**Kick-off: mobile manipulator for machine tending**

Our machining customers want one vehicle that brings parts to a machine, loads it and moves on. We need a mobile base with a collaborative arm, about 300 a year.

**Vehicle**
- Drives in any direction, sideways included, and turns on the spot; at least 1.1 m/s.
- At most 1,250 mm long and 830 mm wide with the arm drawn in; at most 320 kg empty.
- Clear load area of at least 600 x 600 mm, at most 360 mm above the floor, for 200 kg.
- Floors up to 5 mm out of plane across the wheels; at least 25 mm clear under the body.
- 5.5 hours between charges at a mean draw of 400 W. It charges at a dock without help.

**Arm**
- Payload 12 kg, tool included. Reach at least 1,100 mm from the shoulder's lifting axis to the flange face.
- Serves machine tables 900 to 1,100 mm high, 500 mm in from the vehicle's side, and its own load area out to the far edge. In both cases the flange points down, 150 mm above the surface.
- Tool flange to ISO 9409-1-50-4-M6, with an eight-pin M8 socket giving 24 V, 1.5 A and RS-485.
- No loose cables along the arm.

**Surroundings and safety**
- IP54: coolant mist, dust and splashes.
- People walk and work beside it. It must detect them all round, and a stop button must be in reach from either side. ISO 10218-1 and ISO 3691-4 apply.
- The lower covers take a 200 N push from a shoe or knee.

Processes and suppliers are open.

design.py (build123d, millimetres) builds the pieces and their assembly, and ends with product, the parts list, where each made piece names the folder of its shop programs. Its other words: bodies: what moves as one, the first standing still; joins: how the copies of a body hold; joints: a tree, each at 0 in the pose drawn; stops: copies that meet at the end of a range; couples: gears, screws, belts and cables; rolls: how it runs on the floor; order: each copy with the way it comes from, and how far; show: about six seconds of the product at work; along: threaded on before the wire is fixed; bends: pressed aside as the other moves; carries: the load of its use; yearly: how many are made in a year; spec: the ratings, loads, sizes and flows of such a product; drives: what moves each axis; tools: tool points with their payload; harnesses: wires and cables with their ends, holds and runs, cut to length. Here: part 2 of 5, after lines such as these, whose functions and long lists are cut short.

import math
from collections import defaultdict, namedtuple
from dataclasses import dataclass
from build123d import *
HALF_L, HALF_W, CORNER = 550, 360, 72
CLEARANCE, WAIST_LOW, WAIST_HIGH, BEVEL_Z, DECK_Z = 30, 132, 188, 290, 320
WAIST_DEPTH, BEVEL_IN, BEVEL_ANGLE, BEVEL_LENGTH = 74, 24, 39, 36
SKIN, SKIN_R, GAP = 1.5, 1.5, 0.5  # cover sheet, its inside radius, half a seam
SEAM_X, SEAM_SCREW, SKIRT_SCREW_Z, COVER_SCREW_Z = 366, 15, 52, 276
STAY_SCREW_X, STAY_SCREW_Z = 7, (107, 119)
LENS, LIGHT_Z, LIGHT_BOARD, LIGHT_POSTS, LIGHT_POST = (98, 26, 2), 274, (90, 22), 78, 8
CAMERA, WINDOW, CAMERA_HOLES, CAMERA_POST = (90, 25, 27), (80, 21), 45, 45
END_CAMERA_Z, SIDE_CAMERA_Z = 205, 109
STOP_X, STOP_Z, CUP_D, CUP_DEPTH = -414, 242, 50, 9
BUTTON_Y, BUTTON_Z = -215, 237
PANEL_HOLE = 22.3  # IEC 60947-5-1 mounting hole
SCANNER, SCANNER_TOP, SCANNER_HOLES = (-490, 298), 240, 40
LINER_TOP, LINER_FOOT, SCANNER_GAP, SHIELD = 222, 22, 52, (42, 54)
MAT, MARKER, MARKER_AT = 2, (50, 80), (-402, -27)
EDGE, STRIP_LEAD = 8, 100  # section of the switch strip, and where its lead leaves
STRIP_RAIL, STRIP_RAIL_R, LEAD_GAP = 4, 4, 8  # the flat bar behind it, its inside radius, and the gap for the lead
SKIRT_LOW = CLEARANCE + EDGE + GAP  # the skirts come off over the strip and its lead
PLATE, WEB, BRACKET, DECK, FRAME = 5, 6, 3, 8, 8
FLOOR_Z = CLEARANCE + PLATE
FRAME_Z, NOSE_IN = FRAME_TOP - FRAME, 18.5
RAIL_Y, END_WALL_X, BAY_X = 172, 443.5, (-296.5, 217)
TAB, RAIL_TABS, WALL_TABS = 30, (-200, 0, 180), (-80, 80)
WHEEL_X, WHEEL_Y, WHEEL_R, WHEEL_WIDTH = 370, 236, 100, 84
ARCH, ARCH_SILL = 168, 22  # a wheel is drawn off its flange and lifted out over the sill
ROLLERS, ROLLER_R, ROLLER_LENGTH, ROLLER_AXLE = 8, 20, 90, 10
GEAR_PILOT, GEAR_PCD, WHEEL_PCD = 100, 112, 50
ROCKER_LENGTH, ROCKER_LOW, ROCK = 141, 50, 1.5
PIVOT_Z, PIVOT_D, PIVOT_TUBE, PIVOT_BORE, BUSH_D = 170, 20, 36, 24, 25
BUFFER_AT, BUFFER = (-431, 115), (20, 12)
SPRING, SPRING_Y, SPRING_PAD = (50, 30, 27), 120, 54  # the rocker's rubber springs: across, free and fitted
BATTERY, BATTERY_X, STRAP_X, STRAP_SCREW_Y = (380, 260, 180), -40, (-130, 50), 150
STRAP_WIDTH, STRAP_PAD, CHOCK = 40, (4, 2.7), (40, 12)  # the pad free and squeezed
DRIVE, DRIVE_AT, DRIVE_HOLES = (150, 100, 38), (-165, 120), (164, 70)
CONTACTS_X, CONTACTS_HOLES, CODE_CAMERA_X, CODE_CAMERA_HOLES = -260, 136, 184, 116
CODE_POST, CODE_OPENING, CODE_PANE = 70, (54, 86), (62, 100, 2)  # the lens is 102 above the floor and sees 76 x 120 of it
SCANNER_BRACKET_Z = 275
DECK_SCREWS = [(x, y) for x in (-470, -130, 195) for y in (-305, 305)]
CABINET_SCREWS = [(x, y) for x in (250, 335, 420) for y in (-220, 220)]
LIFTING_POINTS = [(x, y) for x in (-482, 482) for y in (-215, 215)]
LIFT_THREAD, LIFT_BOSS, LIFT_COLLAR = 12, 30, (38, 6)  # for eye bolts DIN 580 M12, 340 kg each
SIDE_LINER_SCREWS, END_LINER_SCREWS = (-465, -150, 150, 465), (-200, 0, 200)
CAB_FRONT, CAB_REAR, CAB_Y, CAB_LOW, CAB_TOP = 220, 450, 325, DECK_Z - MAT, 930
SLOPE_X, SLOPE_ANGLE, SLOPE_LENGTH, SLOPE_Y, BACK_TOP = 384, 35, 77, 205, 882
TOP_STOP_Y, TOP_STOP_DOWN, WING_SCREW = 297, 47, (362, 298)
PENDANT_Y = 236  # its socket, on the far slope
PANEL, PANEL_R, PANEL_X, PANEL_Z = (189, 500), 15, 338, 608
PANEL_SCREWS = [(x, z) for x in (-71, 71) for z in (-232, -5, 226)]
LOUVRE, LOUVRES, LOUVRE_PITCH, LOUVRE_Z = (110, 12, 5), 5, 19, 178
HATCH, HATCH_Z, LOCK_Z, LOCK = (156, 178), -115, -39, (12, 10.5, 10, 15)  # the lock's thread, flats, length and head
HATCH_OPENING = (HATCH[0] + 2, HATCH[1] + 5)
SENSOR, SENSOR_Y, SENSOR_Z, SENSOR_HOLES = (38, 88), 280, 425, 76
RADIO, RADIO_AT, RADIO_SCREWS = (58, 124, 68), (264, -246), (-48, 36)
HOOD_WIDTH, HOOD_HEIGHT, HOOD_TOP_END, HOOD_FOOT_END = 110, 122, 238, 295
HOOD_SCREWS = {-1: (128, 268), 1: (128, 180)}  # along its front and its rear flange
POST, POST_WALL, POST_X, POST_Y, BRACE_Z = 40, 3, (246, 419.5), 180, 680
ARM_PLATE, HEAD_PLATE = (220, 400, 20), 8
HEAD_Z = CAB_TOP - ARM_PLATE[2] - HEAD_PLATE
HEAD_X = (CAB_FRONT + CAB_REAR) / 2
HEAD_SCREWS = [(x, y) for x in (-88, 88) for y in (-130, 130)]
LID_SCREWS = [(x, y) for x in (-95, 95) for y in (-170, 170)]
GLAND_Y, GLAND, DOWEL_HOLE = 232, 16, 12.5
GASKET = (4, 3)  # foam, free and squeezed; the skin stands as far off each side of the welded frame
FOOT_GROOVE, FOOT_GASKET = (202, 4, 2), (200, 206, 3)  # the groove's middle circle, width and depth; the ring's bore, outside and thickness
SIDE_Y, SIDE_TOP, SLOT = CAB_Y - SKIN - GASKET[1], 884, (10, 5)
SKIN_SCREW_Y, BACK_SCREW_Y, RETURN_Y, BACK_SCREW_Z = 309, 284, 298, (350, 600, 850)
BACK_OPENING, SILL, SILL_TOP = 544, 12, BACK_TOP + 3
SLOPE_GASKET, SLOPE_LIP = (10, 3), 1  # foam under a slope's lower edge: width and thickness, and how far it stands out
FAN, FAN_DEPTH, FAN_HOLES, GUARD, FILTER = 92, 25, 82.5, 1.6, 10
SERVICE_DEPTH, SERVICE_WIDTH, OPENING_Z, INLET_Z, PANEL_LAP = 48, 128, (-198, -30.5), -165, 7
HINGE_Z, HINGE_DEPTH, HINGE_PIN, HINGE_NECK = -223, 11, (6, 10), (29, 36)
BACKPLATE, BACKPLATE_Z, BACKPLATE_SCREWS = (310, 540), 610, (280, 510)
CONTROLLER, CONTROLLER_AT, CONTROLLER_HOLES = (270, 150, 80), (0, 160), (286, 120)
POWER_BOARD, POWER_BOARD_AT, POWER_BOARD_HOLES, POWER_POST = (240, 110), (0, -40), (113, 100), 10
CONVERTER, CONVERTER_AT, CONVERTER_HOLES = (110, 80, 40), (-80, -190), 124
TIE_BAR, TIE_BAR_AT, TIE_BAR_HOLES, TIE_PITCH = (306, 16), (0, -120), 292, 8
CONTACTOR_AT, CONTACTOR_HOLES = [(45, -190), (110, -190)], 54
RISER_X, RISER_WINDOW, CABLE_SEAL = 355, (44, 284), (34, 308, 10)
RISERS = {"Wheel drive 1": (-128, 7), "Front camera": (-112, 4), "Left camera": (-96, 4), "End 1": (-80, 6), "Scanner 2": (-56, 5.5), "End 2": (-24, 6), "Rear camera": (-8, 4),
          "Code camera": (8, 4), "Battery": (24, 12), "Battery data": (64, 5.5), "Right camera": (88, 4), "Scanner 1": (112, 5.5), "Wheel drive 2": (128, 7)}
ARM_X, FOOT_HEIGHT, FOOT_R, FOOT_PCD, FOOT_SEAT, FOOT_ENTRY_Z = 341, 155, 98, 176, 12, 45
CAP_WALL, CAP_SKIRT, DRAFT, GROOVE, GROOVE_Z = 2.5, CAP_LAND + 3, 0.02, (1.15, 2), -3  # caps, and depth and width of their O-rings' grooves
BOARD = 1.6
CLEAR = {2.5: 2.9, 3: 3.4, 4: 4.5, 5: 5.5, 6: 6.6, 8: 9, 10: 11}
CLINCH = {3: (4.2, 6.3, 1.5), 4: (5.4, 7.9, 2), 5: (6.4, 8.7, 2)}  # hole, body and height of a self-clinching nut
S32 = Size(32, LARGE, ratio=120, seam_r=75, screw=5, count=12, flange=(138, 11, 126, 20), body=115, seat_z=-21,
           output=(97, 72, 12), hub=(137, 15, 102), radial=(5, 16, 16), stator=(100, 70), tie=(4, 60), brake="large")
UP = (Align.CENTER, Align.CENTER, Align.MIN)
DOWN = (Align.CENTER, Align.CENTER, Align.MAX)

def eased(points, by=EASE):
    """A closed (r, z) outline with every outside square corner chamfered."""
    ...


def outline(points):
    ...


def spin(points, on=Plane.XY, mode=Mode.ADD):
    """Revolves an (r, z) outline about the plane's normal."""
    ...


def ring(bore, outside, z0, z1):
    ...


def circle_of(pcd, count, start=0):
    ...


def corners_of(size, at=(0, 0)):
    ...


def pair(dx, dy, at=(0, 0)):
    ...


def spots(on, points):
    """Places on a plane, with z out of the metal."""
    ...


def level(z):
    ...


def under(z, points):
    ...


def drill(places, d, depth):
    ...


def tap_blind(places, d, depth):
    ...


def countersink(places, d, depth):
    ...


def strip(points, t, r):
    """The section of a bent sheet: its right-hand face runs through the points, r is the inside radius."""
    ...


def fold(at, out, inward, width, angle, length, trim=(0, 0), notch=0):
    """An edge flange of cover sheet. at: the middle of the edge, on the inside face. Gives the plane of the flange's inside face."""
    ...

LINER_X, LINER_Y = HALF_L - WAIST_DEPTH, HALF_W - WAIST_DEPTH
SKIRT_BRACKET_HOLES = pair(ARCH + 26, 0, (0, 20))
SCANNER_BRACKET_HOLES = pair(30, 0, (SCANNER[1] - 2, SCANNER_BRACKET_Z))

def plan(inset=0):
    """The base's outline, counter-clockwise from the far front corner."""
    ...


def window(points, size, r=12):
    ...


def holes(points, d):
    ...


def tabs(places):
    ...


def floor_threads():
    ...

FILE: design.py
def make_floor_plate():
    with BuildPart() as plate:
        with BuildSketch():
            Polygon(*plan(), align=None)
            fillet(vertices(), STRIP_RAIL_R)
            for x, length, inner in ((WHEEL_X, ARCH, RAIL_Y + 16), (-WHEEL_X, ARCH, RAIL_Y + 16), (-WHEEL_X, ROCKER_LENGTH + 4, RAIL_Y - 12)):
                window(pair(0, HALF_W - ARCH_SILL + inner, (x, 0)), (length, HALF_W - ARCH_SILL - inner), 5)
            window([(CONTACTS_X, 0)], (32, 112), 5)
            window([(CODE_CAMERA_X, 0)], CODE_OPENING, 5)
            with Locations(*[(x, s * (RAIL_Y + WEB / 2)) for x in RAIL_TABS for s in (-1, 1)]):
                Rectangle(TAB + 0.4, WEB + 0.4, mode=Mode.SUBTRACT)
            with Locations(*[(x + WEB / 2, y) for x in (-END_WALL_X - WEB, *BAY_X, END_WALL_X) for y in WALL_TABS]):
                Rectangle(WEB + 0.4, TAB + 0.4, mode=Mode.SUBTRACT)
            for d, points in floor_threads().items():
                holes(points, d)
        extrude(amount=PLATE)
    return plate.part


def strip_rail_line(inset):
    """From the front lead's gap round the near side to the rear one."""
    return [(inset - HALF_L, -STRIP_LEAD - LEAD_GAP / 2), *plan(inset)[2:6], (HALF_L - inset, STRIP_LEAD - LEAD_GAP / 2)]


def make_strip_rail():
    """One of two halves, welded round the floor plate. It backs the switch strip over its whole height and length."""
    with BuildPart() as rail:
        extrude(strip(strip_rail_line(-STRIP_RAIL), STRIP_RAIL, STRIP_RAIL_R), EDGE, dir=(0, 0, 1))
    return rail.part


def lifting_boss_profile():
    r, collar, top = LIFT_BOSS / 2, LIFT_COLLAR[0] / 2, FRAME + DECK
    return eased([(0, -LIFT_COLLAR[1]), (collar, -LIFT_COLLAR[1]), (collar, 0), (r, 0), (r, top), (0, top)])


def make_lifting_boss():
    """Its collar bears under the top frame, and its end lies flush with the deck."""
    with BuildPart() as boss:
        spin(lifting_boss_profile())
        drill([Pos(0, 0, FRAME + DECK)], LIFT_THREAD, FRAME + DECK + LIFT_COLLAR[1])
    return boss.part


def gear_threads(x):
    return [(x + u, WHEEL_R + v) for u, v in circle_of(GEAR_PCD, 6)]


def rail_threads():
    return {6: gear_threads(WHEEL_X), 4: corners_of(DRIVE_HOLES, DRIVE_AT) + corners_of(DRIVE_HOLES, (-DRIVE_AT[0], DRIVE_AT[1]))}


def make_rail():
    with BuildPart() as rail:
        with BuildSketch():
            with Locations((BAY_X[0], FLOOR_Z)):
                Rectangle(END_WALL_X - BAY_X[0], FRAME_Z - FLOOR_Z, align=Align.MIN)
            tabs(RAIL_TABS)
            window([(-150, 256), (75, 256)], (130, 62))
            window([(335, 256)], (170, 62))
            window([(0, 125)], (110, 130))
            holes([(WHEEL_X, WHEEL_R)], GEAR_PILOT + 0.2)
            for d, points in rail_threads().items():
                holes(points, d)
        extrude(amount=WEB)
    return rail.part


def make_end_wall():
    """Its long ear carries a scanner."""
    y = RAIL_Y + WEB
    with BuildPart() as wall:
        with BuildSketch():
            Polygon((-y, FLOOR_Z), (y, FLOOR_Z), (y, 215), (324, 250), (324, FRAME_Z), (-270, FRAME_Z), (-270, 280), (-y, 215), align=None)
            tabs(WALL_TABS)
            window(pair(180, 0, (0, 120)), (100, 110))
            window([(0, 239)], (250, 82))
            holes([(0, PIVOT_Z)], PIVOT_D)
            holes(SCANNER_BRACKET_HOLES, 5)
        extrude(amount=WEB)
    return wall.part


def make_bay_wall():
    with BuildPart() as wall:
        with BuildSketch():
            with Locations((-RAIL_Y, FLOOR_Z)):
                Rectangle(2 * RAIL_Y, FRAME_Z - FLOOR_Z, align=Align.MIN)
            tabs(WALL_TABS)
            window(pair(180, 0, (0, 120)), (100, 110))
            window([(0, 248)], (316, 76))
            holes([(0, PIVOT_Z)], PIVOT_D)
        extrude(amount=WEB)
    return wall.part


def make_top_frame():
    """Its noses reach under the covers' bevels and carry them."""
    with BuildPart() as frame:
        with BuildSketch():
            Polygon(*plan(BEVEL_IN + 2), align=None)
            with GridLocations(0, 200, 1, 3):
                Rectangle(2 * (HALF_L - NOSE_IN), TAB)
            with GridLocations(240, 0, 2, 1):
                Rectangle(TAB, 2 * (HALF_W - NOSE_IN))
            window([(BATTERY_X, 0)], (460, 324))
            window([(-WHEEL_X, 0)], (110, 540))
            window([(HEAD_X, 0)], (170, 300))
            window(pair(0, 474, (BATTERY_X, 0)), (460, 84))
            holes(DECK_SCREWS, 6)
            holes(CABINET_SCREWS, 8)
            holes(LIFTING_POINTS, LIFT_BOSS + 1)
        extrude(amount=FRAME)
    return frame.part


def make_chock():
    """Stands on the floor plate round the battery, and behind the skirts."""
    with BuildPart() as chock:
        with BuildSketch():
            RectangleRounded(*CHOCK, 2)
        extrude(amount=FRAME)
    return chock.part


def make_rocker_cheek():
    with BuildPart() as cheek:
        with BuildSketch():
            with Locations((-ROCKER_LENGTH / 2, FLOOR_Z + 2)):
                Rectangle(ROCKER_LENGTH, PIVOT_Z - FLOOR_Z, align=Align.MIN)
            fillet(vertices().group_by(Axis.Y)[0], 10)
            holes([(0, WHEEL_R)], GEAR_PILOT + 0.2)
            holes(gear_threads(0), 6)
        extrude(amount=WEB)
    return cheek.part


def make_rocker_web():
    half = [(RAIL_Y, ROCKER_LOW), (RAIL_Y, PIVOT_Z - 5), (30, PIVOT_Z + 26)]
    with BuildPart() as web:
        with BuildSketch():
            Polygon(*half, *[(-y, z) for y, z in half[::-1]], align=None)
            holes([(0, PIVOT_Z)], PIVOT_TUBE + 0.3)
            holes(pair(190, 0, (0, 112)), 70)
        extrude(amount=WEB)
    return web.part


def make_spring_pad():
    """Ties the rocker's webs under a motor, and carries a rubber spring."""
    with BuildPart() as pad:
        with BuildSketch():
            Rectangle(ROCKER_LENGTH - 2 * WEB, SPRING_PAD)
            holes([(0, 0)], 8)
        extrude(amount=WEB)
    return pad.part


def make_pivot_tube():
    with BuildPart() as tube:
        spin(ring(BUSH_D, PIVOT_TUBE, 0, ROCKER_LENGTH))
    return tube.part


PIN_LENGTH = END_WALL_X + BAY_X[0] + 2 * WEB


def pivot_pin_profile():
    r = PIVOT_D / 2 - 0.02
    return eased([(0, -5), (r + 4, -5), (r + 4, 0), (r, 0), (r, PIN_LENGTH), (0, PIN_LENGTH)], 1)


def make_pivot_pin():
    with BuildPart() as pin:
        spin(pivot_pin_profile())
        tap_blind([Pos(0, 0, PIN_LENGTH)], 8, 18)
    return pin.part


STAY_THREADS = spots(Plane.XZ, [(s * STAY_SCREW_X, z) for s in (-1, 1) for z in STAY_SCREW_Z])
SKIRT_NUTS, COVER_NUTS = (spots(Plane.XZ, pair(2 * SEAM_SCREW, 0, (0, z))) for z in (SKIRT_SCREW_Z, COVER_SCREW_Z))


def seam_bracket(points, width, nuts):
    """Its face on y = 0 lies behind a seam of the covers."""
    with BuildPart() as bracket:
        extrude(Plane.YZ * strip(points, BRACKET, BRACKET), width / 2, both=True)
        drill(nuts, CLINCH[5][0], BRACKET)
    return bracket.part


def make_skirt_bracket():
    with BuildPart() as bracket:
        add(seam_bracket([(0, WAIST_LOW - 6), (0, FLOOR_Z), (28, FLOOR_Z)], ARCH + 46, SKIRT_NUTS))
        drill(STAY_THREADS, 3, BRACKET)
        drill(under(FLOOR_Z, SKIRT_BRACKET_HOLES), CLEAR[4], BRACKET)
    return bracket.part


def make_cover_bracket():
    """A wheel passes between its lower end and the switch strip."""
    return seam_bracket([(40, FRAME_Z), (40, BEVEL_Z - 2), (0, BEVEL_Z - 2), (0, SKIRT_LOW + 2 * WHEEL_R + 6)], 45, COVER_NUTS)


SCANNER_SCREWS = pair(0, SCANNER_HOLES, (SCANNER[0] + 14, SCANNER[1] - 2))
END_WALL_FACE = Plane.YZ.offset(-END_WALL_X - WEB)


def make_scanner_bracket():
    x = END_WALL_FACE.origin.X
    with BuildPart() as bracket:
        extrude(Plane.XZ.offset(2 - SCANNER[1]) * strip([(SCANNER[0] - 5, SCANNER_TOP), (x, SCANNER_TOP), (x, SCANNER_BRACKET_Z + 12)], BRACKET, BRACKET), 29, both=True)
        drill(spots(END_WALL_FACE, SCANNER_BRACKET_HOLES), 6.5, BRACKET)  # play to level the scan plane
        drill(under(SCANNER_TOP, SCANNER_SCREWS), CLEAR[5], BRACKET)
    return bracket.part


def make_battery_strap():
    half = [(BATTERY[1] / 2 + 2, BATTERY[2] + STRAP_PAD[1]), (BATTERY[1] / 2 + 2, 0), (STRAP_SCREW_Y + 11, 0)]
    with BuildPart() as strap:
        extrude(Plane.YZ * strip([(-y, z) for y, z in half[::-1]] + half, BRACKET, BRACKET), STRAP_WIDTH / 2, both=True)
        drill(under(0, pair(0, 2 * STRAP_SCREW_Y)), 6.5, BRACKET)
    return strap.part


def make_code_window():
    with BuildPart() as pane:
        with BuildSketch():
            RectangleRounded(*CODE_PANE[:2], 5)
        extrude(amount=CODE_PANE[2])
    return pane.part


def make_strap_pad():
    with BuildPart() as pad:
        Box(STRAP_WIDTH, STRAP_WIDTH, STRAP_PAD[0], align=DOWN)
    return pad.part


# ======================================================================== Deck and base covers

def deck_outline(end):
    front = plan(BEVEL_IN + 1)[:4]
    return [(end, front[0][1]), *front, (end, front[3][1])]


def make_deck_plate():
    with BuildPart() as deck:
        extrude(outline(deck_outline(CAB_FRONT - GAP)), DECK)
        countersink(spots(level(DECK), DECK_SCREWS), 6, DECK)
        drill(spots(level(DECK), LIFTING_POINTS[:2]), LIFT_BOSS + 3, DECK)
    return deck.part


def make_deck_mat():
    with BuildPart() as mat:
        with BuildSketch():
            Polygon(*deck_outline(CAB_FRONT - GAP), align=None)
            window([MARKER_AT], (MARKER[0] + 1, MARKER[1] + 1), 2.5)
        extrude(amount=MAT)
    return mat.part


def make_marker_plate():
    """The arm's calibration target."""
    with BuildPart() as plate:
        with BuildSketch():
            RectangleRounded(*MARKER, 2)
        extrude(amount=MAT)
    return plate.part


BEND = SKIN + SKIN_R
NEAR_SIDE = Plane.XZ.offset(HALF_W)
FAR_SIDE = Plane((0, HALF_W, 0), x_dir=(-1, 0, 0), z_dir=(0, 1, 0))
FRONT = Plane((-HALF_L, 0, 0), x_dir=(0, -1, 0), z_dir=(-1, 0, 0))
END_PLAN = [(-SEAM_X - GAP, HALF_W), *plan()[:4], (-SEAM_X - GAP, -HALF_W)]
SIDE_PLAN = [(GAP - SEAM_X, -HALF_W), (SEAM_X - GAP, -HALF_W)]
LEDGE = WAIST_DEPTH - BEND - 1
MITRE = math.tan(math.radians(22.5))
LEDGE_MITRE = LEDGE * MITRE + 0.3
STRIP_ENTRY, GROMMET = (STRIP_LEAD, FLOOR_Z + 25), 20
LIGHTS = [Plane((CORNER / 2 - HALF_L, s * (HALF_W - CORNER / 2), LIGHT_Z), x_dir=(-s, -1, 0), z_dir=(-1, s, 0)) for s in (1, -1)]


def facets(points):
    """Each flat of a cover's wall: the middle of its inside face, the way inward, and its width between the bends."""
    for a, b in zip(map(Vector, points), map(Vector, points[1:])):
        along = (b - a).normalized()
        inward = Vector(0, 0, 1).cross(along)
        start, end = (0 if p in map(Vector, (points[0], points[-1])) else BEND * MITRE + 0.1 for p in (a, b))
        yield (a + b + along * (start - end)) / 2 + inward * SKIN, inward, (b - a).length - start - end, (bool(start), bool(end))


def end_screws(offset, heights):
    return [p for z in heights for p in spots(NEAR_SIDE, [(-SEAM_X - offset, z)]) + spots(FAR_SIDE, [(SEAM_X + offset, z)])]


def side_screws(z):
    return spots(NEAR_SIDE, pair(2 * (SEAM_X - SEAM_SCREW), 0, (0, z)))


def cut_slot(place, size):
    with BuildSketch(Plane(place)) as slot:
        SlotOverall(*size)
    extrude(slot.sketch, -SKIN, mode=Mode.SUBTRACT)


def skirt_sheet(points):
    extrude(Pos(0, 0, SKIRT_LOW) * strip(points, SKIN, SKIN_R), WAIST_LOW - BEND - SKIRT_LOW, dir=(0, 0, 1))
    for middle, inward, width, mitred in facets(points):
        corner = abs(inward.X * inward.Y) > 0.1
        trim = [LEDGE_MITRE * m for m in mitred[::-1]]
        fold(middle + (0, 0, WAIST_LOW - BEND), (0, 0, 1), inward, width, 90, LEDGE, trim, (width / 2 - trim[0]) * corner)


def cover_sheet(points, returns):
    low, high = WAIST_HIGH + BEND, BEVEL_Z - 1
    extrude(Pos(0, 0, low) * strip(points, SKIN, SKIN_R), high - low, dir=(0, 0, 1))
    for (middle, inward, width, mitred), trim in zip(facets(points), returns):
        fold(middle + (0, 0, high), (0, 0, 1), inward, width, BEVEL_ANGLE, BEVEL_LENGTH, [(BEVEL_IN * MITRE - 0.6) * m for m in mitred[::-1]])
        if trim:
            fold(middle + (0, 0, low), (0, 0, -1), inward, width, 90, LEDGE, trim, (width / 2 - trim[0]) * (abs(inward.X * inward.Y) > 0.1))


def make_end_skirt():
    with BuildPart() as skirt:
        skirt_sheet(END_PLAN)
        drill(end_screws(SEAM_SCREW, [SKIRT_SCREW_Z]), 6, SKIN)
        drill(end_screws(STAY_SCREW_X, STAY_SCREW_Z), 3.8, SKIN)
    return skirt.part


def make_side_skirt():
    with BuildPart() as skirt:
        skirt_sheet(SIDE_PLAN)
        drill(side_screws(SKIRT_SCREW_Z), 6, SKIN)
        cut_slot(NEAR_SIDE.location * Pos(0, SIDE_CAMERA_Z), WINDOW)
    return skirt.part


def make_end_cover():
    with BuildPart() as cover:
        cover_sheet(END_PLAN, [None, None, (85, LEDGE_MITRE), (LEDGE_MITRE, LEDGE_MITRE), (LEDGE_MITRE, 0)])  # open underneath round the scanner
        drill(end_screws(SEAM_SCREW, [COVER_SCREW_Z]), 6, SKIN)
        drill(spots(NEAR_SIDE, [(STOP_X, STOP_Z)]), CUP_D + 0.6, SKIN)
        drill(spots(FRONT, [(-BUTTON_Y, BUTTON_Z)]), PANEL_HOLE, SKIN)
        cut_slot(FRONT.location * Pos(0, END_CAMERA_Z), WINDOW)
        for light in LIGHTS:
            cut_slot(light.location, (LIGHT_POSTS - 14, 16))
            drill(spots(light, pair(LIGHT_POSTS, 0)), 4.2, SKIN)
    return cover.part


def make_side_cover():
    with BuildPart() as cover:
        cover_sheet(SIDE_PLAN, [(0, 0)])
        drill(side_screws(COVER_SCREW_Z), 6, SKIN)
    return cover.part


def liner(half, top, screws, camera_z, open_end, entries=()):
    """The waist's back wall, with its outer face on y = 0. It carries a camera, and one end is cut away for a scanner."""
    with BuildPart() as wall:
        extrude(Plane.YZ * strip([(-LINER_FOOT, FLOOR_Z), (SKIN, FLOOR_Z), (SKIN, top)], SKIN, SKIN_R), half, both=True)
        with Locations((open_end * half, 0, WAIST_LOW + 1)):
            Box(2 * SCANNER_GAP, 10, top, align=UP, mode=Mode.SUBTRACT)
        drill(under(FLOOR_Z, [(x, -12) for x in screws]), 5, SKIN)
        drill(spots(Plane.XZ, pair(CAMERA_HOLES, 0, (0, camera_z))), CLEAR[3], SKIN)
        drill(spots(Plane.XZ, [(0, camera_z), *entries]), GROMMET, SKIN)
    return wall.part


def make_side_liner():
    return liner(LINER_X, WAIST_HIGH + 5, SIDE_LINER_SCREWS, SIDE_CAMERA_Z, 1)


def make_end_liner():
    return liner(LINER_Y - SKIN - GAP, LINER_TOP, END_LINER_SCREWS, END_CAMERA_Z, -1, [STRIP_ENTRY])


def make_niche_shield():
    """Keeps the wheel's dust and stray light off a scanner."""
    with BuildPart() as shield:
        with BuildSketch():
            RectangleRounded(*SHIELD, 2)
        extrude(amount=SKIN)
    return shield.part


def make_light_lens():
    with BuildPart() as lens:
        with BuildSketch():
            RectangleRounded(*LENS[:2], 2)
        extrude(amount=LENS[2])
    return lens.part


def make_light_board():
    with BuildPart() as board:
        with BuildSketch():
            Rectangle(*LIGHT_BOARD)
            holes(pair(LIGHT_POSTS, 0), 3.2)
        extrude(amount=BOARD)
    return board.part


def cup_hollow():
    r, hole = CUP_D / 2, PANEL_HOLE / 2 + 0.1
    with BuildPart() as room:
        spin([(0, 1.5), (r - 2, 1.5), (r - 5, -CUP_DEPTH), (hole, -CUP_DEPTH), (hole, -CUP_DEPTH - CAP_WALL), (0, -CUP_DEPTH - CAP_WALL)])
    return room.part


def make_stop_cup():
    """Sinks a stop button's collar; its head stands proud for palm and fingers."""
    r, floor = CUP_D / 2, -CUP_DEPTH - CAP_WALL
    with BuildPart() as cup:
        spin([(0, 1.5), (r + 2.95, 1.5), (r + 3, 0), (r, 0), (r, -1.5), (r - 3, floor), (0, floor)])
        add(cup_hollow(), mode=Mode.SUBTRACT)
    return cup.part


# ======================================================================== Cabinet

FOOT_BOLTS = [(ARM_X - HEAD_X + x, y) for x, y in circle_of(FOOT_PCD, 4, 45)]
FOOT_DOWELS = pair(FOOT_PCD, 0, (ARM_X - HEAD_X, 0))
HOOD_HOLES = [(ARM_X - HEAD_X + s * (HOOD_WIDTH / 2 + 9), y) for s, row in HOOD_SCREWS.items() for y in row]
HOOD_TOE = HOOD_HOLES[1]  # beyond the arm plate, in a nut in the lid
LID_HOLES = LID_SCREWS + [at for at in HOOD_HOLES if at != HOOD_TOE]
CABINET_BACK = Plane.YZ.offset(CAB_REAR)
CABINET_FACE = Plane((CAB_FRONT, 0, 0), x_dir=(0, -1, 0), z_dir=(-1, 0, 0))
PANELS = [Plane((PANEL_X, s * SIDE_Y, PANEL_Z), x_dir=(-s, 0, 0), z_dir=(0, s, 0)) for s in (-1, 1)]
FAN_SCREWS = corners_of((FAN_HOLES, FAN_HOLES), (0, LOUVRE_Z))
HINGE_SEATS = [Pos(s * SERVICE_WIDTH / 2, HINGE_Z, -HINGE_DEPTH) * Rot(0, -90 * s, 0) for s in (-1, 1)]


def make_rear_deck():
    """The cabinet frame's foot plate, which is also the white deck round the cabinet."""
    with BuildPart() as plate:
        with BuildSketch():
            Polygon(*[(-x, -y) for x, y in deck_outline(-CAB_FRONT)], align=None)
            window([(RISER_X, 0)], RISER_WINDOW, 6)
            holes(CABINET_SCREWS, CLEAR[8])
            holes(LIFTING_POINTS[2:], LIFT_BOSS + 3)
        extrude(amount=DECK)
    return plate.part

def make_cable_seal():
    """One of two halves that close the cabinet's floor round the cables."""
    with BuildPart() as seal:
        with BuildSketch():
            Rectangle(*CABLE_SEAL[:2], align=(Align.MAX, Align.CENTER))
            for y, d in RISERS.values():
                holes([(0, y)], d)
        extrude(amount=CABLE_SEAL[2])
    return seal.part


def square_tube(length):
    with BuildPart() as tube:
        with BuildSketch():
            RectangleRounded(POST, POST, POST_WALL + 1)
            RectangleRounded(POST - 2 * POST_WALL, POST - 2 * POST_WALL, 1, mode=Mode.SUBTRACT)
        extrude(amount=length)
    return tube.part


POST_LENGTH, BRACE_LENGTH = HEAD_Z - CAB_LOW, SIDE_Y - BRACKET - POST_Y - POST / 2
CROSSBAR_LENGTH = 2 * POST_Y - POST
CROSSBAR_THREADS = spots(level(FRAME), pair(BACKPLATE_SCREWS[0], 0))
TUBE_VENT = spots(Plane.YZ.offset(POST / 2), [(0, BRACE_LENGTH / 2)])


def make_post():
    with BuildPart() as post:
        add(square_tube(POST_LENGTH))
        drill(TUBE_VENT, 4, POST_WALL)
    return post.part


def make_brace():
    with BuildPart() as brace:
        add(square_tube(BRACE_LENGTH))
        drill(TUBE_VENT, 4, POST_WALL)
    return brace.part


def make_crossbar():
    with BuildPart() as bar:
        Box(CROSSBAR_LENGTH, POST, FRAME, align=UP)
        drill(CROSSBAR_THREADS, 5, FRAME)
    return bar.part


def make_head_plate():
    with BuildPart() as plate:
        with BuildSketch():
            RectangleRounded(ARM_PLATE[0], ARM_PLATE[1], 4)
            holes(HEAD_SCREWS, 8)
            holes([(0, 0)], 110)
        extrude(amount=HEAD_PLATE)
    return plate.part


def arm_plate_blank():
    thick = ARM_PLATE[2]
    with BuildPart() as plate:
        with BuildSketch():
            RectangleRounded(*ARM_PLATE[:2], 10)
            holes([(ARM_X - HEAD_X, 0)], 120)
            holes(FOOT_BOLTS, 10)
        extrude(amount=thick)
        drill(spots(level(thick), FOOT_DOWELS), 6, DOWEL_HOLE)
        countersink(spots(level(thick), HEAD_SCREWS), 8, thick)
        tap_blind(spots(level(thick), LID_HOLES), 4, 12)
    return plate.part


def make_arm_plate():
    """A foam ring in its groove seals the lid round the foot."""
    middle, width, depth = FOOT_GROOVE
    with BuildPart() as plate:
        add(arm_plate_blank())
        spin(ring(middle - width, middle + width, -depth, 0), Plane((ARM_X - HEAD_X, 0, ARM_PLATE[2])), Mode.SUBTRACT)
    return plate.part


def make_foot_gasket():
    return make_sleeve(*FOOT_GASKET)


def sill_strip(thickness):
    with BuildPart() as bar:
        Box(BACK_OPENING, SILL, thickness, align=UP)
    return bar.part


def make_sill():
    """Crosses the rear posts, and seats the back panel's gasket along its top or bottom."""
    return sill_strip(WEB)


def make_sill_gasket():
    return sill_strip(GASKET[0])


def side_plate_nuts(side):
    back = [(side * y, z) for y in (SKIN_SCREW_Y, BACK_SCREW_Y) for z in BACK_SCREW_Z]
    return spots(PANELS[side > 0], PANEL_SCREWS) + spots(CABINET_BACK.offset(-SKIN), back)


def side_plate(side):
    """Stiffens the frame, and carries fan, service panel and skin."""
    on, x = PANELS[side > 0], CAB_REAR - SKIN
    points = [(CAB_FRONT + 5, side * SIDE_Y), (x, side * SIDE_Y), (x, side * BACK_OPENING / 2)]
    with BuildPart() as plate:
        extrude(Pos(0, 0, CAB_LOW) * strip(points[::-side], BRACKET, BRACKET), SIDE_TOP - CAB_LOW, dir=(0, 0, 1))
        with BuildSketch(on):
            with Locations((0, LOUVRE_Z)):
                Circle(FAN / 2 - 2)
            with Locations((0, sum(OPENING_Z) / 2)):
                RectangleRounded(SERVICE_WIDTH - 2, OPENING_Z[1] - OPENING_Z[0], 1)
        extrude(amount=-BRACKET, mode=Mode.SUBTRACT)
        countersink(spots(on, FAN_SCREWS), 3, BRACKET)
        drill(side_plate_nuts(side), CLINCH[4][0], BRACKET)
    return plate.part


def make_side_plate_near():
    return side_plate(-1)


def make_side_plate_far():
    return side_plate(1)


WING_THREAD = [Pos(0, WING_SCREW[1], CAB_TOP)]


def make_lid_bracket():
    """Rises from a side plate under the lid's wing."""
    y = SIDE_Y - BRACKET
    with BuildPart() as bracket:
        extrude(Plane.YZ * strip([(y, SIDE_TOP - 20), (y, CAB_TOP), (WING_SCREW[1] - 10, CAB_TOP)], BRACKET, BRACKET), 12, both=True)
        drill(WING_THREAD, 4, BRACKET)
    return bracket.part


def make_service_bracket():
    """Holds the isolator, or the brake release button and its inlet, behind a hatch, and the hatch's pivots."""
    half = [(SERVICE_WIDTH / 2 + 2, -SERVICE_DEPTH - 2), (SERVICE_WIDTH / 2 + 2, -BRACKET)]
    top = HATCH_Z + 35
    with BuildPart() as bracket:
        extrude(Plane.XZ.offset(-top) * strip([(-x, z) for x, z in half[::-1]] + half, 2, 2), top - HINGE_Z + 8, dir=(0, -1, 0))
        drill([Pos(0, z, -SERVICE_DEPTH) for z in (HATCH_Z, INLET_Z)], PANEL_HOLE, 2)
        drill(HINGE_SEATS, 5.2, 2)
    return bracket.part


POWER_BOARD_POSTS = [(i * POWER_BOARD_HOLES[0], j * POWER_BOARD_HOLES[1] / 2) for i in (-1, 0, 1) for j in (-1, 1)]
BACKPLATE_THREADS = [(POWER_BOARD_AT[0] + x, POWER_BOARD_AT[1] + y) for x, y in POWER_BOARD_POSTS] + pair(TIE_BAR_HOLES, 0, TIE_BAR_AT)
BACKPLATE_NUTS = corners_of(CONTROLLER_HOLES, CONTROLLER_AT) + pair(CONVERTER_HOLES, 0, CONVERTER_AT) + [p for at in CONTACTOR_AT for p in pair(0, CONTACTOR_HOLES, at)]


def make_backplate():
    with BuildPart() as plate:
        with BuildSketch():
            RectangleRounded(*BACKPLATE, 6)
            holes(corners_of(BACKPLATE_SCREWS), 6.5)
            holes(BACKPLATE_THREADS, 3)
            holes(BACKPLATE_NUTS, CLINCH[4][0])
        extrude(amount=BRACKET)
    return plate.part


def make_tie_bar():
    with BuildPart() as bar:
        with BuildSketch():
            RectangleRounded(*TIE_BAR, 4)
            holes(pair(TIE_BAR_HOLES, 0), CLEAR[3])
            with GridLocations(TIE_PITCH, 0, 34, 1):
                SlotOverall(8, 3.5, rotation=90, mode=Mode.SUBTRACT)
        extrude(amount=2)
    return bar.part


def make_power_board():
    with BuildPart() as board:
        with BuildSketch():
            Rectangle(*POWER_BOARD)
            holes(POWER_BOARD_POSTS, 3.2)
        extrude(amount=BOARD)
    return board.part


def make_cabinet_skin():
    half = [(CAB_REAR, RETURN_Y), (CAB_REAR, CAB_Y), (CAB_FRONT, CAB_Y)]
    heel = CAB_REAR - 4
    with BuildPart() as skin:
        extrude(Pos(0, 0, CAB_LOW) * strip(half + [(x, -y) for x, y in half[::-1]], SKIN, SKIN_R), CAB_TOP - CAB_LOW, dir=(0, 0, 1))
        with BuildSketch(Plane.XZ):
            Polygon((SLOPE_X, CAB_TOP), (heel, CAB_TOP - (heel - SLOPE_X) * math.tan(math.radians(SLOPE_ANGLE))), (heel, SILL_TOP),
                    (CAB_REAR, SILL_TOP), (CAB_REAR, CAB_TOP), align=None)
            with Locations((PANEL_X, PANEL_Z)):
                RectangleRounded(PANEL[0] + 2, PANEL[1] + 2, PANEL_R + 1)
        extrude(amount=CAB_Y, both=True, mode=Mode.SUBTRACT)
        with BuildSketch(CABINET_FACE), Locations(*pair(2 * SENSOR_Y, 0, (0, SENSOR_Z))):
            RectangleRounded(SENSOR[0] - 7, SENSOR[1] - 27, 2)
            with Locations(*pair(0, SENSOR_HOLES)):
                Circle(2.1)
        extrude(amount=-SKIN, mode=Mode.SUBTRACT)
        for place in spots(CABINET_BACK, [(s * SKIN_SCREW_Y, z) for s in (-1, 1) for z in BACK_SCREW_Z]):
            cut_slot(place, SLOT)
    return skin.part


def make_back_panel():
    with BuildPart() as panel:
        with BuildSketch():
            with Locations((1 - RETURN_Y, CAB_LOW + GAP)):
                RectangleRounded(2 * RETURN_Y - 2, BACK_TOP - CAB_LOW - GAP, 2, align=Align.MIN)
            with Locations(*[(s * BACK_SCREW_Y, z) for s in (-1, 1) for z in BACK_SCREW_Z]):
                SlotOverall(*SLOT, mode=Mode.SUBTRACT)
        extrude(amount=SKIN)
    return panel.part


SLOPE = Pos(SLOPE_X, 0, CAB_TOP - SKIN_R) * Rot(0, SLOPE_ANGLE, 0)
*TOP_STOPS, PENDANT_SOCKET = [SLOPE * Pos(TOP_STOP_DOWN, y, BEND) for y in (-TOP_STOP_Y, TOP_STOP_Y, PENDANT_Y)]
SLOPE_GASKET_ENDS = SLOPE_Y, CAB_Y - SKIN + GAP
WING_SCREWS = pair(0, 2 * WING_SCREW[1], (WING_SCREW[0], 0))
RADIO_HOLES = [(RADIO_AT[0], RADIO_AT[1] + y) for y in RADIO_SCREWS]


def make_cabinet_lid():
    x, y, drop = CAB_REAR - BEND, SLOPE_Y - 1, CAB_TOP - BACK_TOP - SKIN_R - 1
    half = [(x, y), (SLOPE_X, y), (SLOPE_X, CAB_Y), (CAB_FRONT, CAB_Y)]
    with BuildPart() as lid:
        with BuildSketch(level(CAB_TOP)):
            Polygon(*half, *[(a, -b) for a, b in half[::-1]], align=None)
            holes([(ARM_X, 0)], 2 * FOOT_R + 3)
            holes([(ARM_X, GLAND_Y)], GLAND + 0.3)
            holes([(HEAD_X + a, b) for a, b in LID_HOLES], 5)
            holes([(HEAD_X + HOOD_TOE[0], HOOD_TOE[1])], CLINCH[4][0])
            with Locations(*WING_SCREWS):
                SlotOverall(SLOT[0] - 3, SLOT[1], rotation=90, mode=Mode.SUBTRACT)
            holes([RADIO_AT], PANEL_HOLE)
            holes(RADIO_HOLES, 3.4)
        extrude(amount=SKIN)
        fold((x, 0, CAB_TOP), (1, 0, 0), (0, 0, -1), 2 * y, 90, drop)
        for s in (-1, 1):
            fold((SLOPE_X, s * (SLOPE_Y + GAP + CAB_Y) / 2, CAB_TOP), (1, 0, 0), (0, 0, -1), CAB_Y - SLOPE_Y - GAP, SLOPE_ANGLE, SLOPE_LENGTH)
        drill([*TOP_STOPS, PENDANT_SOCKET], PANEL_HOLE, SKIN)
    return lid.part


def make_lid_gusset():
    """Closes the step beside a sloping corner. It fills the slit between roof and slope, and is welded tight along all three edges."""
    top = CAB_TOP + SKIN
    with BuildPart() as gusset:
        with BuildSketch():
            Polygon((SLOPE_X, CAB_TOP - 1), (CAB_REAR, BACK_TOP + 1), (CAB_REAR, top), (SLOPE_X, top), align=None)
            fillet(vertices().sort_by_distance((CAB_REAR, top, 0))[0], BEND)
        extrude(amount=SKIN)
    return gusset.part


def make_slope_gasket():
    """Seals a slope's lower edge on sill and side plate. Its ends press on gusset and skin."""
    (width, thickness), (inner, outer) = SLOPE_GASKET, SLOPE_GASKET_ENDS
    with BuildPart() as gasket:
        Box(width, outer - inner, thickness, align=UP)
    return gasket.part


def louvre():
    length, width, height = LOUVRE
    with BuildPart() as hood:
        extrude(Plane.YZ * outline([(-width / 2, 0), (width / 2, 0), (-width / 2, height)]), length / 2, both=True)
        extrude(Plane.XZ * outline([(-length / 2, 0), (length / 2, 0), (0, length / 2)]), width, both=True, mode=Mode.INTERSECT)
    return hood.part


LOUVRE_ROW = [(0, LOUVRE_Z + (k - (LOUVRES - 1) / 2) * LOUVRE_PITCH) for k in range(LOUVRES)]


def make_service_panel():
    hood = louvre()
    with BuildPart() as panel:
        with BuildSketch():
            RectangleRounded(*PANEL, PANEL_R)
            with Locations((0, HATCH_Z)):
                Rectangle(*HATCH_OPENING, mode=Mode.SUBTRACT)
            holes(PANEL_SCREWS, 5)
        extrude(amount=SKIN)
        with Locations(*spots(level(SKIN), LOUVRE_ROW)):
            add(hood)
        with Locations(*LOUVRE_ROW):
            add(hood, mode=Mode.SUBTRACT)
    return panel.part


def make_hatch():
    with BuildPart() as hatch:
        with BuildSketch():
            RectangleRounded(*HATCH, 2)
        extrude(amount=SKIN)
        with BuildSketch(), Locations((0, LOCK_Z - HATCH_Z)):
            Circle(LOCK[0] / 2 + 0.2)
            Rectangle(LOCK[1] + 0.4, 2 * LOCK[0], mode=Mode.INTERSECT)
        extrude(amount=SKIN, mode=Mode.SUBTRACT)
    return hatch.part


def make_hinge_arm():
    """A gooseneck round the opening's sill, and a rib up the hatch. Its heel meets the side plate when the hatch lies level."""
    (inner, outer), back, heel = HINGE_NECK, HINGE_DEPTH + GASKET[1], HINGE_DEPTH - BRACKET
    with BuildPart() as arm:
        with BuildSketch():
            Circle(outer)
            Circle(inner, mode=Mode.SUBTRACT)
            Polygon((0, -outer), (outer, -outer), (outer, back), (0, back), align=None, mode=Mode.INTERSECT)
            Polygon((-5, 0), (0, -outer), (heel, -inner - 4), (heel, -2 * heel), (5, 0), align=None)
            Circle(heel - 1)
            Polygon((inner + 4, 2), (HATCH[1] - 23, heel), (HATCH[1] - 23, back), (inner + 4, back), align=None)
            holes([(0, 0)], HINGE_PIN[0] + 0.2)
        extrude(amount=WEB)
    return arm.part


def make_hatch_gasket():
    with BuildPart() as gasket:
        with BuildSketch():
            RectangleRounded(HATCH[0] - 1, HATCH[1] - 1, 2)
            RectangleRounded(HATCH[0] - 9, HATCH[1] - 9, 2, mode=Mode.SUBTRACT)
        extrude(amount=GASKET[0])
    return gasket.part


def make_panel_gasket():
    """Lies under the seam between skin and service panel."""
    with BuildPart() as gasket:
        with BuildSketch():
            for lap, mode in ((PANEL_LAP, Mode.ADD), (-PANEL_LAP, Mode.SUBTRACT)):
                RectangleRounded(PANEL[0] + 2 * lap, PANEL[1] + 2 * lap, PANEL_R + lap, mode=mode)
        extrude(amount=GASKET[0])
    return gasket.part


HOOD_SLOPE = math.degrees(math.atan2(HOOD_HEIGHT, HOOD_FOOT_END - HOOD_TOP_END))
HOOD_EDGE = [(92, 0), (92, 26), (66, 34), (59, 60), (59, HOOD_HEIGHT - 6)]


def make_cable_hood():
    """Covers the arm's supply on its way from the lid into the foot. The origin is on A1."""
    half, top, start = HOOD_WIDTH / 2, HOOD_HEIGHT - SKIN, HOOD_EDGE[-1][0]
    length, flare = HOOD_TOP_END - start, HOOD_FOOT_END - HOOD_TOP_END - 2
    with BuildPart() as hood:
        with BuildSketch(level(top)):
            with Locations((0, start + length / 2)):
                Rectangle(2 * (half - BEND), length)
            Circle(S32.seam_r + 3, mode=Mode.SUBTRACT)
        extrude(amount=SKIN)
        fold((0, HOOD_TOP_END, top), (0, 1, 0), (0, 0, -1), 2 * (half - BEND) - 1, HOOD_SLOPE, math.hypot(flare, top) - 2)
        for s, (first, last) in HOOD_SCREWS.items():
            fold((s * (half - BEND), start + length / 2, top), (s, 0, 0), (0, 0, -1), length - 1, 90, HOOD_HEIGHT - 2 * BEND, (0, -flare)[::s])
            fold((s * half, (first + last) / 2, BEND), (0, 0, -1), (s, 0, 0), last - first + 24, 90, 14)
        with BuildSketch(Plane.YZ):
            Polygon((0, 0), *HOOD_EDGE[:-1], (0, HOOD_EDGE[-2][1]), align=None)
        extrude(amount=half, both=True, mode=Mode.SUBTRACT)
        drill(under(0, [(x + HEAD_X - ARM_X, y) for x, y in HOOD_HOLES]), 5, SKIN)
    return hood.part


def make_hood_gasket():
    with BuildPart() as gasket:
        with BuildSketch():
            Polygon(*[(y + 5, z) for y, z in HOOD_EDGE[:1]], *[(y + 5, z + 5) for y, z in HOOD_EDGE[1:]], (HOOD_EDGE[-1][0] - 3, HOOD_EDGE[-1][1] + 5),
                    *[(y - 3, z - 2 * bool(z)) for y, z in HOOD_EDGE[-2::-1]], align=None)
        extrude(amount=SKIN)
    return gasket.part


def radio_body(wall=0):
    with BuildPart() as body:
        with BuildSketch():
            RectangleRounded(RADIO[0] - 2 * wall, RADIO[1] - 2 * wall, 11 - wall)
        extrude(amount=RADIO[2] - wall, taper=1)
        fillet(body.edges().group_by(Axis.Z)[-1], 6 - wall)
    return body.part


def make_radio_housing():
    with BuildPart() as housing:
        add(radio_body())
        add(radio_body(CAP_WALL), mode=Mode.SUBTRACT)
        with Locations(Pos(-10, -RADIO[1] / 2, -1) * Rot(-1, 0, 0)):
            Box(12, 1.4, RADIO[2], align=UP, mode=Mode.SUBTRACT)
        for y in RADIO_SCREWS:  # ribs and bosses
            extrude(Plane.YZ * outline([(y - 0.6, 0), (y + 0.6, 0), (y + 1.15, RADIO[2] - 4), (y - 1.15, RADIO[2] - 4)]), RADIO[0] / 2 - 2, both=True)
            extrude(Plane.YZ * outline([(y - 1.15, RADIO[2] - 4), (y + 1.15, RADIO[2] - 4), (y + 1.2, RADIO[2] - 2), (y - 1.2, RADIO[2] - 2)]), RADIO[0] / 2 - 3.5, both=True)
            spin([(0, 0), (2.6, 0), (3.15, RADIO[2] - 2), (0, RADIO[2] - 2)], Plane((0, y, 0)))
            spin([(0, 0), (1.2, 0), (1.1, 10), (0, 10)], Plane((0, y, 0)), Mode.SUBTRACT)
    return housing.part


# ======================================================================== Bought units of base and cabinet

def roller_places(hand):
    return [Rot(0, 0, 360 * k / ROLLERS) * Pos(WHEEL_R - ROLLER_R, 0, 0) * Rot(45 * hand, 0, 0) for k in range(ROLLERS)]


def make_wheel_hub(hand):
    half = WHEEL_WIDTH / 2
    with BuildPart() as hub:
        with Locations(*roller_places(hand)):
            Cylinder(ROLLER_AXLE / 2 - 0.03, ROLLER_LENGTH + 10)
            with Locations(*[(-14, 0, s * (ROLLER_LENGTH / 2 + 2.2)) for s in (-1, 1)]):
                Box(42, 14, 4)
        spin([(16, 2), (44, 2), (44, -half), (62, -half), (62, 7 - half), (49, 7 - half), (49, half - 7), (62, half - 7), (62, half), (44, half), (44, 10), (16, 10)])
        drill(spots(level(10), circle_of(WHEEL_PCD, 6)), CLEAR[6], 8)
    return hub.part


def make_roller():
    half = ROLLER_LENGTH / 2
    with BuildPart() as roller:
        with BuildSketch(Plane.XZ):
            with BuildLine():
                Polyline((13.5, half), (ROLLER_AXLE / 2, half), (ROLLER_AXLE / 2, -half), (13.5, -half))
                ThreePointArc((13.5, -half), (ROLLER_R, 0), (13.5, half))
            make_face()
        revolve(axis=Axis.Z)
    return roller.part


GEAR_FACE = WHEEL_Y + 2 - RAIL_Y - WEB  # the wheel's seat, from the gear's mounting face
MOTOR_SOCKET = (0, 42, -118)


def make_wheel_gearmotor():
    with BuildPart() as unit:
        spin(eased([(0, -18), (GEAR_PILOT / 2 - 0.02, -18), (GEAR_PILOT / 2 - 0.02, 0), (62, 0), (62, 8), (40, 8), (40, GEAR_FACE - 6), (32.05, GEAR_FACE - 6),
                    (32.05, 40.05), (35.05, 40.05), (35.05, 19.95), (0, 19.95)]))
        with BuildSketch(level(-18)):
            RectangleRounded(60, 60, 8)
        extrude(amount=-132)
        with Locations(Pos(MOTOR_SOCKET) * Rot(-90, 0, 0)):
            Box(24, 50, 13, align=DOWN)
        drill(spots(level(8), circle_of(GEAR_PCD, 6)), CLEAR[6], 8)
    return unit.part


def make_wheel_flange():
    with BuildPart() as flange:
        spin(eased([(0, 20), (35, 20), (35, 40), (32, 40), (32, GEAR_FACE), (15.98, GEAR_FACE), (15.98, GEAR_FACE + 5), (0, GEAR_FACE + 5)]))
        drill(spots(level(GEAR_FACE), circle_of(WHEEL_PCD, 6)), 6, 12)
    return flange.part


def footed_box(size, feet, screws):
    """An electrical unit on a foot plate, 3 thick, with holes for M4."""
    with BuildPart() as unit:
        Box(*size, align=UP)
        fillet(unit.edges().filter_by(Axis.Z), 4)
        Box(*feet, 3, align=UP)
        drill(under(0, screws), CLEAR[4], 3)
    return unit.part


def finned(size, holes_apart):
    with BuildPart() as unit:
        add(footed_box(size, (holes_apart[0] + 12, holes_apart[1] + 14), corners_of(holes_apart)))
        with Locations((0, 0, size[2])), GridLocations(10, 0, size[0] // 10 - 2, 1):
            Box(5, size[1], 8, align=DOWN, mode=Mode.SUBTRACT)
    return unit.part


def make_wheel_drive():
    return finned(DRIVE, DRIVE_HOLES)


def make_controller():
    return finned(CONTROLLER, CONTROLLER_HOLES)


def make_converter():
    return footed_box(CONVERTER, (CONVERTER_HOLES + 12, 40), pair(CONVERTER_HOLES, 0))


def make_contactor():
    with BuildPart() as contactor:
        add(footed_box((42, 42, 52), (20, CONTACTOR_HOLES + 12), pair(0, CONTACTOR_HOLES)))
        with Locations(*spots(level(52), pair(22, 0))):
            Cylinder(2.5, 9, align=UP)
    return contactor.part


def make_code_camera():
    with BuildPart() as camera:
        add(footed_box((50, 56, 48), (30, CODE_CAMERA_HOLES + 12), pair(0, CODE_CAMERA_HOLES)))
        Cylinder(18, 3, align=DOWN)
    return camera.part


def make_charging_contacts():
    with BuildPart() as block:
        add(footed_box((44, 120, 36), (30, CONTACTS_HOLES + 14), pair(0, CONTACTS_HOLES)))
        with Locations(*pair(0, 60)):
            Box(24, 40, PLATE, align=DOWN)
    return block.part


BATTERY_SOCKETS = [(s * (BATTERY[0] / 2 - 60), 70, BATTERY[2] + 13) for s in (-1, 1)]
BATTERY_DATA = (BATTERY_SOCKETS[1][0], 108, BATTERY_SOCKETS[1][2])


def make_battery():
    with BuildPart() as pack:
        Box(*BATTERY, align=UP)
        fillet(pack.edges().filter_by(Axis.Z), 8)
        with Locations(*[(x - math.copysign(6, x), y, z) for x, y, z in (*BATTERY_SOCKETS, BATTERY_DATA)]):
            Box(12, 44, 26)
        with Locations(*spots(level(BATTERY[2]), pair(BATTERY[0] - 60, 0, (0, -25)))):
            Box(12, 110, 30, align=UP)
            Box(12, 94, 22, align=UP, mode=Mode.SUBTRACT)
    return pack.part


def make_scanner():
    with BuildPart() as scanner:
        with BuildSketch():
            Rectangle(64, 64)
            fillet(vertices().sort_by_distance((-50, 50, 0))[0], 31)
        extrude(amount=-52)
        spin([(0, -52), (30, -52), (26, -90), (28, -90), (28, -96), (0, -96)])
        drill([Pos(x - SCANNER[0], y - SCANNER[1]) for x, y in SCANNER_SCREWS], 5, 9)
    return scanner.part


def make_depth_camera():
    with BuildPart() as camera:
        with BuildSketch():
            SlotOverall(*CAMERA[:2])
        extrude(amount=CAMERA[2])
        with BuildSketch(level(CAMERA[2])):
            SlotOverall(WINDOW[0] - 1.5, WINDOW[1] - 1.5)
        extrude(amount=2)
        drill(under(0, pair(CAMERA_HOLES, 0)), 3, 8)
    return camera.part


def make_deck_sensor():
    with BuildPart() as sensor:
        with BuildSketch():
            RectangleRounded(*SENSOR, 2)
            holes(pair(0, SENSOR_HOLES), CLEAR[3])
        extrude(amount=3)
        Box(SENSOR[0] - 10, SENSOR[1] - 30, 22, align=DOWN)
        drill([Pos(0, y, 3) for y in (-20, 0, 20)], 14, 1.5)
    return sensor.part


def make_fan():
    with BuildPart() as fan:
        with BuildSketch():
            RectangleRounded(FAN, FAN, 5)
            holes([(0, 0)], FAN - 4)
            holes(corners_of((FAN_HOLES, FAN_HOLES)), CLEAR[3])
            Circle(17)
        extrude(amount=FAN_DEPTH)
        with PolarLocations(30, 4):
            Box(30, 4, 2, align=UP)
        with Locations((0, 0, 14)), PolarLocations(29, 7), Locations(Rot(35, 0, 0)):
            Box(26, 14, 1.2)
    return fan.part


def make_filter_frame():
    with BuildPart() as frame:
        with BuildSketch():
            RectangleRounded(FAN, FAN, 5)
            holes([(0, 0)], FAN - 4)
            holes(corners_of((FAN_HOLES, FAN_HOLES)), CLEAR[3])
        extrude(amount=FILTER)
        with PolarLocations(0, 2, angular_range=180):
            Box(FAN - 2, 2, GUARD, align=UP)
    return frame.part


def make_fan_guard():
    with BuildPart() as guard:
        with BuildSketch():
            for r in range(FAN // 2 - 2, 0, -8):
                Circle(r)
                Circle(r - GUARD, mode=Mode.SUBTRACT)
            for angle in (-45, 45):
                Rectangle(FAN_HOLES * math.sqrt(2), 2 * GUARD, rotation=angle)
            with GridLocations(FAN_HOLES, FAN_HOLES, 2, 2):
                Circle(4)
                Circle(CLEAR[3] / 2, mode=Mode.SUBTRACT)
        extrude(amount=GUARD)
    return guard.part


def make_lock_barrel():
    thread, flats, length, head = LOCK
    with BuildPart() as barrel:
        spin(ring(8.1, thread, -length, 0))
        Box(thread, flats, 2 * length, mode=Mode.INTERSECT)
        spin(eased(ring(8.1, head, 0, 1.5)))
        spin(ring(8.1, flats, -1, 1))
    return barrel.part


def make_lock_plug():
    with BuildPart() as plug:
        spin(ring(0, 8, -LOCK[2] - 0.2, 1.5))
        Box(2, 5.5, 14, mode=Mode.SUBTRACT)
    return plug.part


def make_lock_cam():
    root, grip = -LOCK[2] - 0.2, -SKIN - GASKET[1] - BRACKET
    with BuildPart() as cam:
        extrude(Plane.XZ * outline([(-5, root), (7, root), (7, grip), (18, grip), (18, grip - 2), (9, grip - 2), (9, root - 2), (-5, root - 2)]), 5, both=True)
        ramps = [(-5, root - 2), (5, root - 2), (5, grip - 1.7), (1.5, grip), (-1.5, grip), (-5, grip - 1.7)]  # they draw the hatch onto its gasket
        extrude(Plane.YZ * outline(ramps), 20, both=True, mode=Mode.INTERSECT)
    return cam.part


def make_grommet():
    r = GROMMET / 2
    with BuildPart() as grommet:
        spin(eased([(r - 2.5, 2), (r + 2.5, 2), (r + 2.5, 0), (r, 0), (r, -SKIN), (r + 2.5, -SKIN), (r + 2.5, -SKIN - 2), (r - 2.5, -SKIN - 2)]))
    return grommet.part


def panel_device(front, depth):
    """A device with an M22 x 1 neck, whose collar lies on z = 0."""
    with BuildPart() as device:
        spin([(0, -depth), (10, -depth), (10, -12), (11, -12), (11, 0), *front])
    return device.part


def make_stop_button():
    return panel_device([(14, 0), (14, 4), (10, 4), (10, 10), (16, 11), (16, 18), (13, 21), (0, 22)], 30)


def make_push_button():
    return panel_device([(14, 0), (14, 1), (12.5, 2.5), (9.5, 2.5), (9.5, 1.5), (0, 1.5)], 26)


def make_pendant_socket():
    return panel_device([(14, 0), (14, 3), (11.5, 3), (11.5, 16), (9.5, 16), (9.5, 4), (0, 4)], 22)


def make_antenna():
    return panel_device([(22, 0), (22, 20), (16, 34), (0, 36)], 14)


def make_isolator():
    with BuildPart() as switch:
        add(panel_device([(22, 0), (22, 18), (0, 18)], 30))
        with Locations((0, 0, 18)):
            Box(10, 40, 14, align=UP)
    return switch.part


def make_release_button():
    return panel_device([(15, 0), (15, 10), (12, 10), (12, 9), (0, 9)], 30)


def make_rescue_inlet():
    return panel_device([(14, 0), (14, 3), (10, 3), (10, 12), (8, 12), (8, 2), (0, 2)], 22)


def make_switch_strip():
    out = STRIP_RAIL + EDGE - 1
    with BuildPart() as edge:
        extrude(strip([(-GAP, HALF_W + out), *plan(-out)[:4], (-GAP, -HALF_W - out)], EDGE - 1, STRIP_RAIL_R + STRIP_RAIL), EDGE, dir=(0, 0, 1))
    return edge.part


def make_bush():
    with BuildPart() as bush:
        spin(eased([(PIVOT_D / 2, 2.5), (15, 2.5), (15, 0), (BUSH_D / 2 + 0.025, 0), (BUSH_D / 2 + 0.025, -17.5), (PIVOT_D / 2, -17.5)]))
    return bush.part


def make_buffer():
    with BuildPart() as buffer:
        Cylinder(BUFFER[0] / 2, BUFFER[1], align=UP)
        Cylinder(2.5, PLATE, align=DOWN)
    return buffer.part


def make_rocker_spring():
    with BuildPart() as spring:
        Cylinder(SPRING[0] / 2, SPRING[1], align=DOWN)
        Cylinder(4, WEB, align=UP)
    return spring.part


def make_tie_mount():
    with BuildPart() as mount:
        Box(19, 19, 1.5, align=UP)
        Box(9, 5, 5, align=UP)
        with Locations((0, 0, 1.5)):
            Box(5, 5, 2, align=UP, mode=Mode.SUBTRACT)
    return mount.part


# ======================================================================== Fasteners

def make_screw(kind, d, length):
    r = d / 2
    cap_r = {2.5: 2.25, 3: 2.75, 4: 3.5, 5: 4.25, 6: 5, 8: 6.5, 10: 8}.get(d)
    head = {"Cap": [(r, 0), (cap_r, 0), (cap_r, d)],
            "Button": [(r, 0), (0.95 * d, 0), (0.95 * d, 0.1 * d), (0.75 * d, 0.38 * d), (0.4 * d, 0.55 * d)],
            "Tapping": [(r, 0), (0.95 * d, 0), (0.95 * d, 0.45 * d), (0.6 * d, 0.8 * d)],
            "Countersunk": [(r, -0.62 * d), (1.12 * d, 0)]}[kind]
    with BuildPart() as screw:
        spin([(0, -length), (0.8 * r, -length), (r, 0.2 * r - length), *head, (0, head[-1][1])])
        with BuildSketch(level(head[-1][1])):
            RegularPolygon((0.4 if kind == "Cap" else 0.31) * d, 6, major_radius=False)
        extrude(amount=-0.4 * d, mode=Mode.SUBTRACT)
    return screw.part


def make_nut(d, flats, height):
    with BuildPart() as nut:
        with BuildSketch():
            RegularPolygon(flats / 2, 6, major_radius=False)
            holes([(0, 0)], d)
        extrude(amount=height)
    return nut.part


def make_lock_nut_m5():
    with BuildPart() as nut:
        add(make_nut(5, 8, 4.7))
        spin(eased(ring(5, 7.5, 4, 6.2)))
    return nut.part


def make_sleeve(bore, outside, height):
    with BuildPart() as sleeve:
        spin(ring(bore, outside, 0, height))
    return sleeve.part


def make_set_screw(d, length):
    with BuildPart() as screw:
        spin([(0, -length), (0.4 * d, -length), (d / 2, 0.1 * d - length), (d / 2, 0), (0, 0)])
        with BuildSketch():
            RegularPolygon(d / 4, 6, major_radius=False)
        extrude(amount=-length / 3, mode=Mode.SUBTRACT)
    return screw.part


def make_hinge_screw():
    r, length = HINGE_PIN[0] / 2, HINGE_PIN[1]
    with BuildPart() as screw:
        spin([(0, -9.5), (2.5, -9.5), (2.5, 0), (r, 0), (r, length), (5, length), (5, length + 4.5), (0, length + 4.5)])
        with BuildSketch(level(length + 4.5)):
            RegularPolygon(1.5, 6, major_radius=False)
        extrude(amount=-2.5, mode=Mode.SUBTRACT)
    return screw.part


def make_clinch_nut(d):
    hole, body, height = CLINCH[d]
    with BuildPart() as nut:
        spin([(d / 2, -0.9), (hole / 2, -0.9), (hole / 2, 0), (body / 2, 0), (body / 2, height), (d / 2, height)])
    return nut.part


def make_standoff(d, length):
    with BuildPart() as post:
        with BuildSketch():
            RegularPolygon(d - 0.25, 6, major_radius=False, rotation=30)
        extrude(amount=length)
        Cylinder(d / 2, 6, align=DOWN)
        drill([Pos(0, 0, length)], d, min(7, length - 1))
    return post.part


# ======================================================================== Places, bodies, joins and order of assembly
# Screws into metal go in with medium threadlocker, which isn't listed as a join

PLACES, BODIES = defaultdict(list), defaultdict(list, base=[])
JOINS, JOINTS, COUPLES, DRIVES, STOPS, WHEELS, ORDER = [], [], [], [], [], [], []
ABOVE = (0, 0, 1)


def point(place, local=(0, 0, 0)):
    return [round(v, 3) for v in (place * Pos(*local)).position]


def way(place, local=ABOVE):
    return [round(v, 6) for v in (place * Pos(*local)).position - place.position]


def place_of(name):
    piece, _, number = name.rpartition("-")
    return PLACES[piece][int(number) - 1]


def copy_at(piece, place, body="base"):
    PLACES[piece].append(place)
    BODIES[body].append(f"{piece}-{len(PLACES[piece])}")
    return BODIES[body][-1]
